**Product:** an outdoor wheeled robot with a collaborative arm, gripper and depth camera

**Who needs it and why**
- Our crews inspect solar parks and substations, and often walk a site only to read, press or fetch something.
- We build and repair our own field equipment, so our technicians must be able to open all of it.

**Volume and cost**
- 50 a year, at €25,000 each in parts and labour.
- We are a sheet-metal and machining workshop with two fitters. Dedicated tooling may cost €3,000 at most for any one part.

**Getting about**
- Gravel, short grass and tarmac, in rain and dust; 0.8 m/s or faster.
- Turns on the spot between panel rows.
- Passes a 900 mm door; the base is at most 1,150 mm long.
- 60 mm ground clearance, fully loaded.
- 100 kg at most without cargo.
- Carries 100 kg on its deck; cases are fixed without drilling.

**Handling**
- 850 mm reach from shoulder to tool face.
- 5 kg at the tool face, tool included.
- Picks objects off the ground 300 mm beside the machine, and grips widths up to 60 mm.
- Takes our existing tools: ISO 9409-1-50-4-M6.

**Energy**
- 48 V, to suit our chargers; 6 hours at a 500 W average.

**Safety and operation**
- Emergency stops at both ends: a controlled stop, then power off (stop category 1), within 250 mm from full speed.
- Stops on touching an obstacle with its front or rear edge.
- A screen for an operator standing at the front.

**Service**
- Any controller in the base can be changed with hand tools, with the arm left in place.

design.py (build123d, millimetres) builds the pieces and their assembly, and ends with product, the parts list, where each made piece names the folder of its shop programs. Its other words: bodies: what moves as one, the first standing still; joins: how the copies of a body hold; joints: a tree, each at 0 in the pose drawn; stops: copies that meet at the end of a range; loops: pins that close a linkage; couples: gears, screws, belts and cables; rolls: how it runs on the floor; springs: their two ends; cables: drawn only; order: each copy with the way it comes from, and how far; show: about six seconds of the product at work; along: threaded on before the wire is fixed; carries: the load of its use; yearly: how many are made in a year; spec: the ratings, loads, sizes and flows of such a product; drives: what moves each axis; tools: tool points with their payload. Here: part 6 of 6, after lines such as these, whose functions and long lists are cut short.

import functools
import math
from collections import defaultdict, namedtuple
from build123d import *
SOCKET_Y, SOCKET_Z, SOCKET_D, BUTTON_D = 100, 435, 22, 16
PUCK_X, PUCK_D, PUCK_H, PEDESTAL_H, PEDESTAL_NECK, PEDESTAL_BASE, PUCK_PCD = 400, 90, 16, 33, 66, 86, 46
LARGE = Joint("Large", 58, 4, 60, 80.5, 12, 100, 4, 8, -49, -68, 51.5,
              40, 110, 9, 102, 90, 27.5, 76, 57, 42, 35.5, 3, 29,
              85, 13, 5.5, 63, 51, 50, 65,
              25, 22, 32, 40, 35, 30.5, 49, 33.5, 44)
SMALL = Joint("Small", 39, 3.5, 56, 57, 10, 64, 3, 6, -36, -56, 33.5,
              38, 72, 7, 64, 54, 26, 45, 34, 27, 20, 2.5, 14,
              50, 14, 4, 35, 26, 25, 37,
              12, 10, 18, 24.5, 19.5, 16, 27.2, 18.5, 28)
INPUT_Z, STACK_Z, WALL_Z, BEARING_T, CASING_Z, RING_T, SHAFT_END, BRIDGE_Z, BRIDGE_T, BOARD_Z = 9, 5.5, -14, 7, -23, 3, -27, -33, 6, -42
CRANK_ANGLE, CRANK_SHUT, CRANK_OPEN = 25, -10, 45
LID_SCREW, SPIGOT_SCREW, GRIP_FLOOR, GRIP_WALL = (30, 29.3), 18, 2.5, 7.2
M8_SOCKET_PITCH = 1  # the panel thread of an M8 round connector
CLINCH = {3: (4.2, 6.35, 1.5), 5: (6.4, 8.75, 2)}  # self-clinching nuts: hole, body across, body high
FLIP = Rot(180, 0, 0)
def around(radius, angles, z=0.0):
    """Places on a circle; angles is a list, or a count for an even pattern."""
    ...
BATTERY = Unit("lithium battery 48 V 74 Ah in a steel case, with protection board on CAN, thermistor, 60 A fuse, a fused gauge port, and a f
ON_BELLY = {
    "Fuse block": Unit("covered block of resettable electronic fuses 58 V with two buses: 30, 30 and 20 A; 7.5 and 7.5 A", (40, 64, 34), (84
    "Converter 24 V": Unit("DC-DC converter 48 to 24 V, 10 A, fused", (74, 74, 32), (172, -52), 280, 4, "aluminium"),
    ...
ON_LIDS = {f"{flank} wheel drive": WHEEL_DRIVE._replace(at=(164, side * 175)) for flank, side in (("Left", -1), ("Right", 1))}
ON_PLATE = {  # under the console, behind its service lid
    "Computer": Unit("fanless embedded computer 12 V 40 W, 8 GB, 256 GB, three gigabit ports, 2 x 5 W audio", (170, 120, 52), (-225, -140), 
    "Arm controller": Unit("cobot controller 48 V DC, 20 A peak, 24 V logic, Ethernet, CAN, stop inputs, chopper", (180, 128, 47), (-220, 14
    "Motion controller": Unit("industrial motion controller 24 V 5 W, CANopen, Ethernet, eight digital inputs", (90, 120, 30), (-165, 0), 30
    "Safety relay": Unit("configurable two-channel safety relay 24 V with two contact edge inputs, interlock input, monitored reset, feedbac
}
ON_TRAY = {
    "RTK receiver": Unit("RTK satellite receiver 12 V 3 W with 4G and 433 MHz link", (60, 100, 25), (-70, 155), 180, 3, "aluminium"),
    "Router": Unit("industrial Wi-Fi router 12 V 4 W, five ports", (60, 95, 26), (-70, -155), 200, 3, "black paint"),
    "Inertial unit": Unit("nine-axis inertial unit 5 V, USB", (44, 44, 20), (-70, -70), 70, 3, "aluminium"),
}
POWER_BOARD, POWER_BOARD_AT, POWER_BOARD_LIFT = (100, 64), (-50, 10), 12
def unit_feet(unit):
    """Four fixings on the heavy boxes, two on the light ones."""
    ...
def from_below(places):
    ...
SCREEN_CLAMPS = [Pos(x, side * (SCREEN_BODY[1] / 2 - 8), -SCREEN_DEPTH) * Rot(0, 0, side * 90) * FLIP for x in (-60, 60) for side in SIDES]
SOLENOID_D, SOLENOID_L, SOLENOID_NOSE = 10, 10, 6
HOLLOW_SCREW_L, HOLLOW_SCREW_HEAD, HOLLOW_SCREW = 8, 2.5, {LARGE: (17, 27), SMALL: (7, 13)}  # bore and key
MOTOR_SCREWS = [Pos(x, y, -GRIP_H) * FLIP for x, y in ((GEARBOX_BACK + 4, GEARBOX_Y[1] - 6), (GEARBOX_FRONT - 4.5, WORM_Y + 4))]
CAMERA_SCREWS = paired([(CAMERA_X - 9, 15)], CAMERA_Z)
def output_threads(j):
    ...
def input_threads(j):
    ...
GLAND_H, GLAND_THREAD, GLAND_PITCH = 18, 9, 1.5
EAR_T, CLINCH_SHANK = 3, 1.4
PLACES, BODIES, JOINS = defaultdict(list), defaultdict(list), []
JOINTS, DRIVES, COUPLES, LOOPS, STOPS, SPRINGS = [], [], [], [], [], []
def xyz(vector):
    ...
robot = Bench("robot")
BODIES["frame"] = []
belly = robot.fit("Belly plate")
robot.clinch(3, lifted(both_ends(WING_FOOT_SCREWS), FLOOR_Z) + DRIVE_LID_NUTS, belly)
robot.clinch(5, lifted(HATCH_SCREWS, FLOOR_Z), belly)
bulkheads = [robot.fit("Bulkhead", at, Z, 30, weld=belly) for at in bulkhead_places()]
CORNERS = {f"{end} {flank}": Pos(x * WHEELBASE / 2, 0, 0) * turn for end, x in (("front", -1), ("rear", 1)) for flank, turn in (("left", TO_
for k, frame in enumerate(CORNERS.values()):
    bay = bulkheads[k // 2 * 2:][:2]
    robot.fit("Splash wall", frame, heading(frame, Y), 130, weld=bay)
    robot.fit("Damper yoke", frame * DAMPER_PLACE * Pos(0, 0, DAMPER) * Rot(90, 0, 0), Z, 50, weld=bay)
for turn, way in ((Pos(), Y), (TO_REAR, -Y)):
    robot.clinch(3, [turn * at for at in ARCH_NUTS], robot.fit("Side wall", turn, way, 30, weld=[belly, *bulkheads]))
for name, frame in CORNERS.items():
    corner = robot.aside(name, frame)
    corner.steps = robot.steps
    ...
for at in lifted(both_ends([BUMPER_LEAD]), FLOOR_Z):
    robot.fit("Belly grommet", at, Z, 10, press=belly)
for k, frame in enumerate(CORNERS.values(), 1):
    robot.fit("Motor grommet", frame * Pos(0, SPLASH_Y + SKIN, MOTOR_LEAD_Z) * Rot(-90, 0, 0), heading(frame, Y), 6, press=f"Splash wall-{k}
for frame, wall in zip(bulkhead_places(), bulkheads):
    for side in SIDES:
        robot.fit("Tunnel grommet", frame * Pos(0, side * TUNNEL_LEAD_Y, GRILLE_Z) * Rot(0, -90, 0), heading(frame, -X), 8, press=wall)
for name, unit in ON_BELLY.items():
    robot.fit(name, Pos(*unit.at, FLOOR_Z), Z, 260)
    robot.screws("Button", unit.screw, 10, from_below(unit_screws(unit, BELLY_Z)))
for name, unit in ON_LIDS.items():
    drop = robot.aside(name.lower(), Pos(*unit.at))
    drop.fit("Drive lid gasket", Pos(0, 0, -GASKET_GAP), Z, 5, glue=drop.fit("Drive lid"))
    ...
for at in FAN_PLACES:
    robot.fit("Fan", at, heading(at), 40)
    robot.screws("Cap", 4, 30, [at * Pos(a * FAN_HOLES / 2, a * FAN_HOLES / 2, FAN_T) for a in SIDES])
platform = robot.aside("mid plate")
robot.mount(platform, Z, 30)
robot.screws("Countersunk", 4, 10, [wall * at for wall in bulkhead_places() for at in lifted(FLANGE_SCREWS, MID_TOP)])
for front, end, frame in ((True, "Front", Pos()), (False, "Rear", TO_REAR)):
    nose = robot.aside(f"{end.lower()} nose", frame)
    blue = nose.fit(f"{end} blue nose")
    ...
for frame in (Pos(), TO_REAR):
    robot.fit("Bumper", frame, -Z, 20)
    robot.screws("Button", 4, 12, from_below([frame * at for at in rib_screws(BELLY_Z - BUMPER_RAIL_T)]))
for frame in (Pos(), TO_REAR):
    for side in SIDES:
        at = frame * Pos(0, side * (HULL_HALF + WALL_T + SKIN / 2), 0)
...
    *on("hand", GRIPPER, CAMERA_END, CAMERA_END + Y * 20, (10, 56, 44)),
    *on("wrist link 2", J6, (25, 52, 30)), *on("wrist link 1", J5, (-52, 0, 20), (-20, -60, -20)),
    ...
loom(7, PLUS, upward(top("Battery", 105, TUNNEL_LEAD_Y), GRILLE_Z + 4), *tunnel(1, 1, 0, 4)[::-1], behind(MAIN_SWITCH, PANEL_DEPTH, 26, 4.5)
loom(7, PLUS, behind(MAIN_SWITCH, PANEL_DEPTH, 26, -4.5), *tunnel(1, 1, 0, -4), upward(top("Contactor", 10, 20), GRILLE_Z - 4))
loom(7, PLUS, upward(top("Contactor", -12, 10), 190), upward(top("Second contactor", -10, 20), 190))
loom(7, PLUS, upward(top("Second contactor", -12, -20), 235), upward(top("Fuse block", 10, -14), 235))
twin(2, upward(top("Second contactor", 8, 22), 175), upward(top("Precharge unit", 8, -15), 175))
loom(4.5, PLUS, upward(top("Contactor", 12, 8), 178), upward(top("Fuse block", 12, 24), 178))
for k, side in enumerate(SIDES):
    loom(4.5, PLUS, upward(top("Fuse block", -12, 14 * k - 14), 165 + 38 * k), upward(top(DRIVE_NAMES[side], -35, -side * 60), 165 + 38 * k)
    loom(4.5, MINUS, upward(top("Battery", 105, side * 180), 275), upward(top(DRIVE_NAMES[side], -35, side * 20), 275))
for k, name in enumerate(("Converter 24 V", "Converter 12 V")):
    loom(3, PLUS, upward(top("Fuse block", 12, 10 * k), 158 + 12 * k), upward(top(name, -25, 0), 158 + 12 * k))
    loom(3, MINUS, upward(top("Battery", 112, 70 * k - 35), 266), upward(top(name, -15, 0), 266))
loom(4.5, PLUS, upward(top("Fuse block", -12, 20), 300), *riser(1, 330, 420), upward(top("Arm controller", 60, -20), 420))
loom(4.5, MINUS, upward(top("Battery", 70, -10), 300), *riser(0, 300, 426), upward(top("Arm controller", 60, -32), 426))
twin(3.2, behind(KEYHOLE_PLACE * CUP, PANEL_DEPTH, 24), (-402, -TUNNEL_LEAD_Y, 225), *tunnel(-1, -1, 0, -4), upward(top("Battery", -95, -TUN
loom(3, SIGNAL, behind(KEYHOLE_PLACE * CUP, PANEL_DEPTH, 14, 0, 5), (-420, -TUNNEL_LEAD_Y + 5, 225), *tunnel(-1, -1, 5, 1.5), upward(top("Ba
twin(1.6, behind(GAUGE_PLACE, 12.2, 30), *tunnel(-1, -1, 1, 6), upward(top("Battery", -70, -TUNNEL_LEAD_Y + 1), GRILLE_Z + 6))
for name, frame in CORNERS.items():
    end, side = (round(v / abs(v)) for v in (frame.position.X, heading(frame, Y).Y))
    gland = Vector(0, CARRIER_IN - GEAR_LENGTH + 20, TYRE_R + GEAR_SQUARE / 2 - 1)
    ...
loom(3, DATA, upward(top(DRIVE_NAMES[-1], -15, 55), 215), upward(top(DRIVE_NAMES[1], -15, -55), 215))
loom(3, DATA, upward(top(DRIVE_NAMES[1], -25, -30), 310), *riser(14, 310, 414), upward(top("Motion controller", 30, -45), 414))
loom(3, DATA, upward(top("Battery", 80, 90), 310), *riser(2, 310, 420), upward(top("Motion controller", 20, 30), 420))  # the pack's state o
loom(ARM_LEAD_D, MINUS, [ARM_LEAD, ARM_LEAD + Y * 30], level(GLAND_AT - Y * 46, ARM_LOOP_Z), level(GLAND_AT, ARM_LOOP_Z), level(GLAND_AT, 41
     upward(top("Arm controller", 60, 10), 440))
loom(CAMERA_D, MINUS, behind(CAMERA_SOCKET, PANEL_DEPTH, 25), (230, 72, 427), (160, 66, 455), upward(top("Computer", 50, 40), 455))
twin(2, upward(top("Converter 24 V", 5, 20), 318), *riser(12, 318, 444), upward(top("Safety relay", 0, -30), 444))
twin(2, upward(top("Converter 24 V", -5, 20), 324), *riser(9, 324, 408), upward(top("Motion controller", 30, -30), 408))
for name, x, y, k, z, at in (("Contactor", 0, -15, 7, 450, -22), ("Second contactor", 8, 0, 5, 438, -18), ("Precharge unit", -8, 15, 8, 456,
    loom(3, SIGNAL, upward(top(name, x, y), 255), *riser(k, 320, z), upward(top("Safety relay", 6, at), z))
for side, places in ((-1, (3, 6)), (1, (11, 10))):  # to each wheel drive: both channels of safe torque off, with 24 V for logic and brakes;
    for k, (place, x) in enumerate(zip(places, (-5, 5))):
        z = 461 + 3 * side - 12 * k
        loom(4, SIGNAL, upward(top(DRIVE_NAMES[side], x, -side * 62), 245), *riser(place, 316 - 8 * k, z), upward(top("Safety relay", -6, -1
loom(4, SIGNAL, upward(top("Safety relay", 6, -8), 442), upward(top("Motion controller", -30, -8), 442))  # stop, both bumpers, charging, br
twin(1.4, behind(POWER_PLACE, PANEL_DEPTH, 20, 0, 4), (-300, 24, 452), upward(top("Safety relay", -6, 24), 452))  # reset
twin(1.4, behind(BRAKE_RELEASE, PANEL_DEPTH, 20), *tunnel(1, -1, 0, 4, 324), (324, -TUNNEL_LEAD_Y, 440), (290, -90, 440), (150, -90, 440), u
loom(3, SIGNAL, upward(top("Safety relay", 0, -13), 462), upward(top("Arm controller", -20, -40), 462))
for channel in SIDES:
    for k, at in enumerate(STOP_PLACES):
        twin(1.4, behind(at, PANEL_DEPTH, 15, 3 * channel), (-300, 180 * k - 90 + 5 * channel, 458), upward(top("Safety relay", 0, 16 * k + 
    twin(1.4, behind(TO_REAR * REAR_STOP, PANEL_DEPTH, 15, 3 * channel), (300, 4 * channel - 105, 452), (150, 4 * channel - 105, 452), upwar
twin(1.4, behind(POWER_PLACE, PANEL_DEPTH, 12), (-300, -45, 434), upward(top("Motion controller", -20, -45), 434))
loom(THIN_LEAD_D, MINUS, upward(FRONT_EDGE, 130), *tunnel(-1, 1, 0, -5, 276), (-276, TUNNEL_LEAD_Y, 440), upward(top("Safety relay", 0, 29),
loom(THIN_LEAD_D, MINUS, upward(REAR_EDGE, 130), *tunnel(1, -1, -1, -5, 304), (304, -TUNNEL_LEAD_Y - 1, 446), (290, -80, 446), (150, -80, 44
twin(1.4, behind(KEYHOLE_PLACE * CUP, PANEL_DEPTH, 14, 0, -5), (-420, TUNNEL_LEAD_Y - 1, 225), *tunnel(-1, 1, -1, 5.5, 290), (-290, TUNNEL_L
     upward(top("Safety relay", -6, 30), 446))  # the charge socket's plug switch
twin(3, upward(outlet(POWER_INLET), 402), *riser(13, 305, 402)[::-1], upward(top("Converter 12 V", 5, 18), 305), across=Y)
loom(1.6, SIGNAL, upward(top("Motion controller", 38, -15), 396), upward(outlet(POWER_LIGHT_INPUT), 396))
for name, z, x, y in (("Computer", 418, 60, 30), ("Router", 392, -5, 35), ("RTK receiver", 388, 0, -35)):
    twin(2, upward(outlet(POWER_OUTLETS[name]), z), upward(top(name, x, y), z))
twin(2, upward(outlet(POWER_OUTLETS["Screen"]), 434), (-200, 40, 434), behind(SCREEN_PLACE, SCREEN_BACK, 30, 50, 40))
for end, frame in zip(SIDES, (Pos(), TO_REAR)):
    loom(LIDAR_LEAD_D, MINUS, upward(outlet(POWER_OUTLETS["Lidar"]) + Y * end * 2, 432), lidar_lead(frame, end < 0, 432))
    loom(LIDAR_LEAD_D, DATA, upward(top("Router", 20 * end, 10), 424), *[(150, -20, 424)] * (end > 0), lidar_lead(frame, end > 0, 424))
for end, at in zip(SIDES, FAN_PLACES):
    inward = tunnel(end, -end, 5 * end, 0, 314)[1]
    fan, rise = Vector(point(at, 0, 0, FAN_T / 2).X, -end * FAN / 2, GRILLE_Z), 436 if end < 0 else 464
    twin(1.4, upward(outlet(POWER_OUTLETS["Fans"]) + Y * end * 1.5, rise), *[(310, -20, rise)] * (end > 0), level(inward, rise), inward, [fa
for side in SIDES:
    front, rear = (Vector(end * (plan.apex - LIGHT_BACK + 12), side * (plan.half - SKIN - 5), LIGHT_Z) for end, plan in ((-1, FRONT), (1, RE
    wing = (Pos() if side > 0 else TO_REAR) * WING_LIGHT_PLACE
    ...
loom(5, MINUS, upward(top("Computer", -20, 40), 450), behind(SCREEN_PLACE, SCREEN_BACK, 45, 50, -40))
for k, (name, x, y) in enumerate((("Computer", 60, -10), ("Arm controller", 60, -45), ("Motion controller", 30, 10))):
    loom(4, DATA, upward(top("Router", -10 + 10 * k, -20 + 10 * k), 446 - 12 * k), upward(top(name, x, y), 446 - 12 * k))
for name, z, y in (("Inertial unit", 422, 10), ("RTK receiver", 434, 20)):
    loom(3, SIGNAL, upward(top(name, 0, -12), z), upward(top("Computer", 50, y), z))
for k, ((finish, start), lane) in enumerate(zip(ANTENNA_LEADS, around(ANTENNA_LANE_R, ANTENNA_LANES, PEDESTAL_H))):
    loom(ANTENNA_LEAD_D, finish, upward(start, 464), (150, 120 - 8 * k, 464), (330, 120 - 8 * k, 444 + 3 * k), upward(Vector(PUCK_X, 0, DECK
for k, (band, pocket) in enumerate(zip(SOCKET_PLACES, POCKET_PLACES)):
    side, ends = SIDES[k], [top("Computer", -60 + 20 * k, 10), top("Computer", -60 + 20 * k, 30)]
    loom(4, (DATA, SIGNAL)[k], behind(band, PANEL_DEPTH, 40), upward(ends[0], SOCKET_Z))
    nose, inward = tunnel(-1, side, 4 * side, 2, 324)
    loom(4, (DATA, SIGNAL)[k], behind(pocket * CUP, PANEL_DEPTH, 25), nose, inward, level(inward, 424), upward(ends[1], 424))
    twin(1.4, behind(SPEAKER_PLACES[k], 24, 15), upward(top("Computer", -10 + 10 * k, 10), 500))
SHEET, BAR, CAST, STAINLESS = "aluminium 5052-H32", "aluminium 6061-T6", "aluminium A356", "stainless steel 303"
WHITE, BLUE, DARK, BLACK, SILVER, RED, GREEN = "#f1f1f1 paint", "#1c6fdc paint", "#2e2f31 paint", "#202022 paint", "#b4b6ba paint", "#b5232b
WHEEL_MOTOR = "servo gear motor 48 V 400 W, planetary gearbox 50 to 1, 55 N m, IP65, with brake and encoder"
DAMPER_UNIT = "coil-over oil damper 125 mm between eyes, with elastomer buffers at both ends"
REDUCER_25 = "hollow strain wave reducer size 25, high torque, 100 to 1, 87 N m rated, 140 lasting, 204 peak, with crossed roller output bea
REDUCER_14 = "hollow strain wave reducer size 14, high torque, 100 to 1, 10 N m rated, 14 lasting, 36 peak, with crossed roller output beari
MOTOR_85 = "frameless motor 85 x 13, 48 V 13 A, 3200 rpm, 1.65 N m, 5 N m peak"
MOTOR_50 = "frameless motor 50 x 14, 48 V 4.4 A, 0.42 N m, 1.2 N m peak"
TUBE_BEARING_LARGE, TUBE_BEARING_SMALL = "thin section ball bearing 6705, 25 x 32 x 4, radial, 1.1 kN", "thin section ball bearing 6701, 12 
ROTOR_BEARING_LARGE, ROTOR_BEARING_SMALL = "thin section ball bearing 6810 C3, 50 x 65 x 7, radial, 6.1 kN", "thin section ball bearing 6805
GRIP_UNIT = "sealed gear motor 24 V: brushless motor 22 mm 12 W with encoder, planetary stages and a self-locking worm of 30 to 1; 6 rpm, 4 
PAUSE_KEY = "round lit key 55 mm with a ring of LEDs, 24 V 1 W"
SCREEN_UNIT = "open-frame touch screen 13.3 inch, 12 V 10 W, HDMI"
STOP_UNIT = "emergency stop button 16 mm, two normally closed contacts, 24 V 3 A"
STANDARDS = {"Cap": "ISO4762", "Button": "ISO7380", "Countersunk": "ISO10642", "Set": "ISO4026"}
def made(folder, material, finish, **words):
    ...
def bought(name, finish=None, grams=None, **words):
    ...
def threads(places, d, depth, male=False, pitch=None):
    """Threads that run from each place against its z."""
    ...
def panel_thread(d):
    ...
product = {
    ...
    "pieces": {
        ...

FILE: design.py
        "Upper arm": made("upper_arm", BAR, WHITE),
        "Forearm": made("forearm", CAST, WHITE),
        "Tool flange": made("tool_flange", BAR, WHITE),
        "Tool board": made("tool_board", "FR4", "green"),
        "Upper arm clip": made("upper_arm_clip", "PA12", "white plastic"),
        "Forearm clip": made("forearm_clip", "PA12", "white plastic"),
        "Large housing": made("large_housing", CAST, WHITE),
        "Large cap": made("large_cap", "PA12", SILVER),
        "Large gasket": made("large_gasket", "foam", "#8a8c90 rubber"),
        "Large cable sleeve": bought("strain relief bush for a 25 hole, with a slit and a tight hole for each of three wires", "black rubber", 4, material="rubber"),
        "Large hollow screw": bought("hollow screw M22 x 1 x 8 with a rounded bore, nickel-plated brass", "steel", 14, threads=threads([Pos()], LARGE.tube_thread, HOLLOW_SCREW_L, male=True)),
        "Large band": made("large_band", "rubber EPDM", "#b4b6ba rubber"),
        "Large motor casing": made("large_motor_casing", BAR, "aluminium"),
        "Large rotor shaft": made("large_rotor_shaft", BAR, "aluminium"),
        "Large output ring": made("large_output_ring", BAR, "aluminium"),
        "Large wire tube": made("large_wire_tube", BAR, "aluminium"),
        "Large brake washer": made("large_brake_washer", "phosphor bronze", "bronze"),
        "Large brake hub": made("large_brake_hub", BAR, "aluminium"),
        "Large wave spring": bought("wave spring washer 49 x 60 x 0.6, free 2.4, 260 N at 1.2", "steel", 4, material="spring steel", flexible=True),
        "Large brake star": made("large_brake_star", "stainless steel 304", "stainless steel"),
        "Large bridge": made("large_bridge", BAR, "aluminium"),
        "Large driver board": made("large_driver_board", "FR4", "green"),
        "Small housing": made("small_housing", CAST, WHITE),
        "Small cap": made("small_cap", "PA12", SILVER),
        "Small gasket": made("small_gasket", "foam", "#8a8c90 rubber"),
        "Small cable sleeve": bought("strain relief bush for a 12 hole, with a slit and a tight hole for each of four wires", "black rubber", 1, material="rubber"),
        "Small hollow screw": bought("hollow screw M10 x 1 x 8 with a rounded bore, nickel-plated brass", "steel", 3, threads=threads([Pos()], SMALL.tube_thread, HOLLOW_SCREW_L, male=True)),
        "Small band": made("small_band", "rubber EPDM", "#b4b6ba rubber"),
        "Small motor casing": made("small_motor_casing", BAR, "aluminium"),
        "Small rotor shaft": made("small_rotor_shaft", BAR, "aluminium"),
        "Small output ring": made("small_output_ring", BAR, "aluminium"),
        "Small wire tube": made("small_wire_tube", BAR, "aluminium"),
        "Small brake washer": made("small_brake_washer", "phosphor bronze", "bronze"),
        "Small brake hub": made("small_brake_hub", BAR, "aluminium"),
        "Small wave spring": bought("wave spring washer 27.5 x 31 x 0.3, free 2.4, 65 N at 1.2", "steel", 0.4, material="spring steel", flexible=True),
        "Small brake star": made("small_brake_star", "stainless steel 304", "stainless steel"),
        "Small bridge": made("small_bridge", BAR, "aluminium"),
        "Small driver board": made("small_driver_board", "FR4", "green"),
        "Light cap": made("light_cap", "PA12", SILVER),
        "Light ring": made("light_ring", "acrylic", "#8fd122 plastic"),
        "Power board": made("power_board", "FR4", "green"),
        "Adapter": made("adapter", BAR, "aluminium"),
        "Gripper body": made("gripper_body", BAR, BLACK),
        "Gripper lid": made("gripper_lid", BAR, BLACK),
        "Finger": made("finger", BAR, BLACK),
        "Driven crank": made("driven_crank", "steel C45", "zinc steel"),
        "Idler crank": made("idler_crank", "steel C45", "zinc steel"),
        "Link": made("link", BAR, BLACK),
        "Finger pad": made("finger_pad", "rubber NBR", "black rubber"),
        "Camera bracket": made("camera_bracket", "structural steel S355", BLACK),
        "Tyre": bought("foam-filled tyre 310 x 68 for a 210 rim, 80 kg", "black rubber", 1100, material="rubber"),
        "Wheel gear motor": bought(WHEEL_MOTOR, "black paint", 2800),
        "Wheel gear shaft": bought(WHEEL_MOTOR, "steel", 90),
        "Damper body": bought(DAMPER_UNIT, RED, 110),
        "Damper rod": bought(DAMPER_UNIT, "chrome", 55),
        "Hub bearing inner ring": bought("BEARING 6005"),
        "Hub bearing outer ring": bought("BEARING 6005"),
        "Hub seal": bought("shaft seal 30 x 40 x 5, NBR", "black rubber", 4, material="rubber NBR"),
        "Circlip": bought("shaft circlip DIN 471 25 x 1.2, groove 23.9 x 1.3", "blackened steel", 2, material="spring steel", flexible=True),
        "E-clip": bought("DIN6799 8"),
        "Bush": bought("flanged plain bush 10 x 12 x 10, flange 18, plastic", "dark grey plastic", 1, material="acetal (POM)"),
        "Shim": bought("shim ring DIN 988 10 x 16 x 1, stainless", "stainless steel", 1),
        "Large reducer case": bought(REDUCER_25, "steel", 1500),
        "Large reducer output": bought(REDUCER_25, "steel", 420, threads=threads(output_threads(LARGE), LARGE.screw, 7)),
        "Large reducer input": bought(REDUCER_25, "steel", 128, threads=threads(input_threads(LARGE), LARGE.input_screw, 8.5)),
        "Large stator": bought(MOTOR_85, "copper", 336),
        "Large rotor": bought(MOTOR_85, "steel", 120),
        "Large bearing inner ring": bought(ROTOR_BEARING_LARGE, "steel", 18),
        "Large bearing outer ring": bought(ROTOR_BEARING_LARGE, "steel", 32),
        "Large tube bearing inner ring": bought(TUBE_BEARING_LARGE, "steel", 2.5),
        "Large tube bearing outer ring": bought(TUBE_BEARING_LARGE, "steel", 4.5),
        "Large lip seal": bought("shaft seal 100 x 112 x 4, NBR", "black rubber", 6, material="rubber NBR"),
        "Large rotor encoder ring": bought("incremental magnetic encoder ring 50 x 57 x 3", "dark grey plastic", 11),
        "Large output encoder ring": bought("absolute magnetic encoder ring 25 x 35 x 3", "dark grey plastic", 9),
        "Small reducer case": bought(REDUCER_14, "steel", 505),
        "Small reducer output": bought(REDUCER_14, "steel", 142, threads=threads(output_threads(SMALL), SMALL.screw, 7)),
        "Small reducer input": bought(REDUCER_14, "steel", 48, threads=threads(input_threads(SMALL), SMALL.input_screw, 8.5)),
        "Small stator": bought(MOTOR_50, "copper", 114),
        "Small rotor": bought(MOTOR_50, "steel", 49),
        "Small bearing inner ring": bought(ROTOR_BEARING_SMALL, "steel", 8),
        "Small bearing outer ring": bought(ROTOR_BEARING_SMALL, "steel", 14),
        "Small tube bearing inner ring": bought(TUBE_BEARING_SMALL, "steel", 1.2),
        "Small tube bearing outer ring": bought(TUBE_BEARING_SMALL, "steel", 1.9),
        "Small lip seal": bought("shaft seal 64 x 74 x 4, NBR", "black rubber", 3, material="rubber NBR"),
        "Small rotor encoder ring": bought("incremental magnetic encoder ring 25 x 32 x 3", "dark grey plastic", 6),
        "Small output encoder ring": bought("absolute magnetic encoder ring 12 x 22 x 3", "dark grey plastic", 5),
        "Encoder reader": bought("magnetic encoder read head 3.3 V 15 mA, with lead", "black plastic", 1),
        "Brake solenoid": bought("locking solenoid 12 V 1 W with M6 steel nose, return spring and hardened 3 mm pin, stroke 3", "steel", 8, threads=threads([FLIP], SOLENOID_NOSE, BRIDGE_T, male=True)),
        "Motor lead guard": bought("stiff polyimide tube 4 x 3.6, cut to 18", "#b86a1c plastic", 0.06),

        "Encoder lead guard": bought("stiff polyimide tube 6.4 x 6, cut to 12", "#b86a1c plastic", 0.07),
        "Wrist fuse": bought("resettable electronic fuse 60 V 10 A, with a through terminal for the return", "black plastic", 2),
        "Pause key bezel": bought(PAUSE_KEY, "aluminium", 12),
        "Pause key": bought(PAUSE_KEY, "#3a3b3e plastic", 14),
        "Tool button": bought("push button 10 mm, 24 V 0.1 A, IP65", "dark grey plastic", 3),
        "Tool socket": bought("round tool socket M8 with an M8 x 1 panel thread, 4 pins, 24 V 1.5 A and RS-485, IP67", "#2a2a2c paint", 3, threads=threads([Pos()], 8, 7, male=True, pitch=M8_SOCKET_PITCH)),
        "Tool plug": bought("angled push-pull plug M8, 4 pins, moulded on its lead, IP67", "black plastic", 5),
        "Flange plug": bought("blanking plug for a 14 hole", "black rubber", 1, material="rubber"),
        "Arm connector": bought("angled hybrid plug, size 16, 48 V 25 A with a bus pair, keyed, with two latch clips, IP67", "aluminium", 70),
        "Arm socket": bought("flanged hybrid socket, size 16, 48 V 25 A with a bus pair, keyed, IP67", "aluminium", 25),
        "Arm socket seal": bought("O-ring 17 x 1.5, NBR", "black rubber", 0.13, material="rubber NBR"),
        "Socket seal": bought("O-ring 9 x 1, NBR", "black rubber", 0.03, material="rubber NBR"),
        "Dowel 3x12": bought("ISO2338 3x12"),
        "Dowel 4x8": bought("ISO2338 4x8"),
        "Dowel 4x16": bought("ISO2338 4x16"),
        "Dowel 4x22": bought("ISO2338 4x22"),
        "Dowel 6x12": bought("ISO2338 6x12"),
        "Dowel 6x20": bought("ISO2338 6x20"),
        "Gripper motor": bought(GRIP_UNIT, "steel", 225, threads=threads([at * Pos(0, 0, -GRIP_FLOOR) for at in MOTOR_SCREWS], 3, 7)),
        "Gripper motor shaft": bought(GRIP_UNIT, "steel", 12),
        "Service socket": bought("round panel socket M8 with an M8 x 1 panel thread, 4 pins, for RS-485, IP67", "#2a2a2c paint", 3, threads=threads([Pos()], 8, 7, male=True, pitch=M8_SOCKET_PITCH)),
        "Gripper driver": bought("potted brushless servo driver module 24 V, its supply current limited to 0.7 A, RS-485, IP67", "black plastic", 9),
        "Depth camera": bought("stereo depth camera 90 x 25 x 30, 5 V 2.5 W, USB 3", "#2a2a2c paint", 97, threads=threads(from_below(CAMERA_SCREWS), 3, 6.5)),
        "Fan": bought("fan 80 x 25 with finger guards, 12 V 2 W", "black plastic", 80),
        "Air filter": bought("washable polyester filter mat G3, 10 thick, cut to 172 x 94", "grey plastic", 4),
        "Lidar": bought("360 degree lidar 30 m, 12 V 3 W, Ethernet", "#26272a paint", 190),
        "Antenna puck": bought("combined antenna for satellites, 4G, Wi-Fi and 433 MHz, with microphone array, 5 V 1 W", "black plastic", 160, threads=threads(from_below(around(PUCK_PCD / 2, 3)), 4, 11)),
        "Bumper": bought("safety contact edge 16 high on a bent rail, 8k2, 12 of overtravel, made to shape", "black rubber", 420),
        "Screen": bought(SCREEN_UNIT, "#1b1b1d paint", 900, threads=threads(SCREEN_CLAMPS, 4, 7)),
        "Screen glass": bought(SCREEN_UNIT, "#1f46b8 plastic", 130),
        "Corner light": bought("LED strip in a silicone sleeve, green, 12 V 2 W", GREEN, 45, material="silicone"),
        "Wing light": bought("LED strip in a silicone sleeve, green, 12 V 1.5 W", GREEN, 28, material="silicone"),
        "Speaker": bought("loudspeaker 66 mm, 4 ohm 5 W", "black plastic", 70),
        "Battery gauge": bought("battery gauge 48 V with display", "#4a5560 plastic", 15),
        "USB socket": bought("double USB panel socket 22 mm", "aluminium", 25, threads=panel_thread(SOCKET_D)),
        "Network socket": bought("RJ45 panel socket 22 mm", "aluminium", 25, threads=panel_thread(SOCKET_D)),
        "Charge socket": bought("female charge socket 22 mm, 60 V 15 A, two poles, a pilot contact and a plug switch, finger-safe, IP65", "brass", 30, threads=panel_thread(SOCKET_D)),
        "Main switch": bought("main switch 22 mm, 48 V 63 A", "red plastic", 60, threads=panel_thread(SOCKET_D)),
        "Brake release button": bought("push button 22 mm, two contacts, 24 V 2 A, IP65", "stainless steel", 25, threads=panel_thread(SOCKET_D)),
        "Camera socket": bought("sealed USB 3 panel socket 16 mm with its screw plug, IP67", "black plastic", 25, threads=panel_thread(BUTTON_D)),
        "Power button": bought("lit push button 16 mm, two contacts, 24 V 2 A", "stainless steel", 18, threads=panel_thread(BUTTON_D)),
        "Stop button": bought(STOP_UNIT, "aluminium", 22, threads=panel_thread(BUTTON_D)),
        "Stop button head": bought(STOP_UNIT, "#d3202f plastic", 6),
        "Panel nut M16": bought("panel nut M16 x 1", "zinc steel", 5, threads=threads([Pos()], 16, 4, pitch=1)),
        "Panel nut M22": bought("panel nut M22 x 1", "zinc steel", 5, threads=threads([Pos()], 22, 4, pitch=1)),
        "Standoff": bought("hexagon spacer M3 x 12, tapped through", "brass", 2, threads=threads([FLIP], 3, POWER_BOARD_LIFT)),
        "Cable gland": bought("cable gland M16 x 1.5 for an 8 mm cable, with sealing washer, IP68", "black plastic", 7, threads=threads([Pos()], 16, GLAND_THREAD, male=True, pitch=GLAND_PITCH)),
        "Gland nut": bought("lock nut M16 x 1.5 for a cable gland", "black plastic", 1, threads=threads([Pos()], 16, 4, pitch=GLAND_PITCH)),
        "Antenna grommet": bought("slit sealing insert for a 16 hole and five 3 mm cables", "black rubber", 2, material="rubber"),
        "Motor grommet": bought("sealing grommet for a 16 hole and a 7 mm cable, IP67", "black rubber", 1, material="rubber"),
        "Tunnel grommet": bought("cable grommet for a 24 hole", "black rubber", 2, material="rubber"),
        "Belly grommet": bought("sealing grommet for an 8 hole and a 3 mm cable, IP67", "black rubber", 1, material="rubber"),
        "Wing grommet": bought("sealing grommet for a 10 hole and a 3 mm cable, IP67", "black rubber", 1, material="rubber"),
        "Lidar grommet": bought("slit sealing grommet for a 12 hole and a 4 mm cable, IP65", "black rubber", 1, material="rubber"),
        "Gripper grommet": bought("sealing grommet for a 7 hole and a 4 mm cable", "black rubber", 0.2, material="rubber"),
        "Clinch nut M3": bought("self-clinching nut M3, knurled shank", "zinc steel", 0.3, threads=threads([Pos(0, 0, CLINCH[3][2])], 3, CLINCH[3][2] + CLINCH_SHANK)),
        "Clinch nut M5": bought("self-clinching nut M5, knurled shank", "zinc steel", 0.8, threads=threads([Pos(0, 0, CLINCH[5][2])], 5, CLINCH[5][2] + CLINCH_SHANK)),
        "Key seal": bought("O-ring 52 x 1.5, NBR", "black rubber", 0.4, material="rubber NBR"),
        **{name: bought(unit.bought, unit.finish, unit.grams, threads=threads(from_below([Pos(*foot) for foot in unit_feet(unit)]), unit.screw, 2.5 * unit.screw + 2))
           for name, unit in (ON_BELLY | ON_LIDS | {"Battery": BATTERY}).items()},
        **{name: bought(unit.bought, unit.finish, unit.grams) for name, unit in (ON_PLATE | ON_TRAY).items()},
        # Cap screws are class 10.9 with a zinc flake coat, the others A2-70; all are set with a medium thread locker.
        **{name: {"bought": f"{STANDARDS[name.split()[0]]} {name.split()[-1]}", "finish": "zinc steel" if name.startswith("Cap") else "stainless steel"} for name in PLACES if " screw M" in name},
    },
    "bodies": dict(BODIES),
    "joins": JOINS,
    "joints": JOINTS,
    "stops": STOPS,
    "loops": LOOPS,
    "couples": COUPLES,
    "springs": SPRINGS,
    "drives": DRIVES,
    "rolls": {"along": [-1, 0, 0], "wheels": [[f"{name} wheel", f"Tyre-{k + 1}"] for k, name in enumerate(CORNERS)]},
    "tools": [{"on": "Tool flange-1", "at": xyz(GRIPPER.position), "payload_kg": 5}],
    "carries": [{"on": ["Deck-1"], "newtons": 1000}],
    # Rails
    #   48 V  battery, its 60 A fuse, main switch 63 A, two contactors in series, fuse block: 10 mm2. The precharge unit bridges the second contactor before it closes.
    #         The gauge has a fused port on the battery; so has the charge socket, which is dead until the charger's plug closes its pilot contact.
    #   48 V  behind the contactors: 30 A and 4 mm2 to each wheel drive, 20 A and 4 mm2 to the arm controller, which limits the arm to 20 A.
    #   48 V  arm controller, arm connector, then from board to board: 1.5 mm2 PTFE and boards for 20 A to the elbow; behind the wrist fuse, 0.75 mm2 PTFE and boards for 10 A.
    #   24 V  converter, 10 A, on a 7.5 A fuse ahead of the contactors: safety relay, contactor coils, motion controller, the logic of arm controller and wheel drives, wheel brakes.
    #   12 V  converter, 10 A, on a 7.5 A fuse ahead of the contactors, through the power board's fuses: computer 3.4 A, screen 0.9, two lidars 0.8, router 0.4, RTK receiver 0.3, fans 0.4, lights 1.
    #   12 V and 3.3 V are made on each joint's board for its gate drivers, brake, controller and encoders; 24 V, 1 A, fused, on the tool board for the tool socket.
    #   All fuses but the battery's own reset themselves, so that no lid need come off for them.
    # Drivers and inputs
    #   Wheel motors, with brakes and encoders: one channel of a wheel drive each, by a 7 mm hybrid cable; the drives hang on the motion controller's CAN bus.
    #   Arm motors: the bridge on the joint's board, by three PTFE cores. Brakes: its brake output, two cores; without current the pin drops into the star.
    #   Encoders: a four-core lead each to the board's two inputs. The joints' boards and the tool board hang on the arm controller's CAN bus.
    #   Pause key, tool buttons and tool socket: the tool board. Gripper motor, its encoder and the service socket: the gripper's driver, on the tool socket.
    #         The gripper closes at its peak of 5.5 N m, which is 69 N a finger and holds over twice its limit of 3 kg at a friction of 0.5; with driver and pause lamp it then takes 0.8 A of the rail's 1 A.
    #   Camera: USB 3 outside the arm to the socket in the deck, and on to the computer.
    #   Three stop buttons (two channels each): the safety relay. Its instant outputs are wired to the quick stop inputs of both wheel drives, the arm controller's stop inputs
    #         and the motion controller. The drives brake at 2.5 m/s2, from 1 m/s in 0.42 s and 220 mm; at 0.5 s it takes the wheels' torque off and drops both contactors,
    #         so the arm's pins fall into stars at rest (stop category 1). It closes again only with both mirror contacts back and the power button's second contact pressed.
    #   Bumpers: the safety relay stops the base by the same inputs, and then holds the forward inhibit (front edge) or the reverse inhibit (rear edge), so that it can only creep away.
    #         Within 1.5 m of what either lidar sees, the base slows to 0.15 m/s, and so stops in 7.5 mm, 20 ms of response included, of the edge's 12.
    #   Charge socket's plug switch: the safety relay holds quick stop and torque off while a plug is in. The battery tells the motion controller on CAN that it is charging.
    #   Brake release button: while it is held and the contactors are open, the safety relay sets the drives' brake release inputs, and the robot can be pushed.
    #   Power button: motion controller. Lidars and network sockets: router and computer. Inertial unit, RTK receiver, microphones, screen, speakers, USB sockets: computer.
    #   Antenna: three coaxial leads from the RTK receiver, one from the router.
    #   Fans: their fuse on the power board; the front one blows in, the rear one out, each through louvres and a filter. Lights: the board's switch, from the motion controller's output.
    "cables": CABLES,
    "order": robot.steps,
    "show": [
        {"move": {"roll": 400}, "seconds": 1.5},
        {"move": {"base": -80, "wrist 3": 90, "grip": CRANK_OPEN - CRANK_ANGLE}, "seconds": 1.2},
        {"move": {"shoulder": 70, "elbow": -15, "wrist 1": -20, "wrist 2": 25}, "seconds": 1.3},
        {"move": {"grip": CRANK_SHUT - CRANK_ANGLE + 8}, "seconds": 1.5},
        {"move": {"base": 0, "shoulder": 0, "elbow": 0, "wrist 1": 0, "wrist 2": 0, "wrist 3": 0}, "seconds": 1.6},
    ],
    "spec": {"grams": 116000, "size": [None, 820, None], "volts": 48, "watts": 500, "run_hours": 6},
}
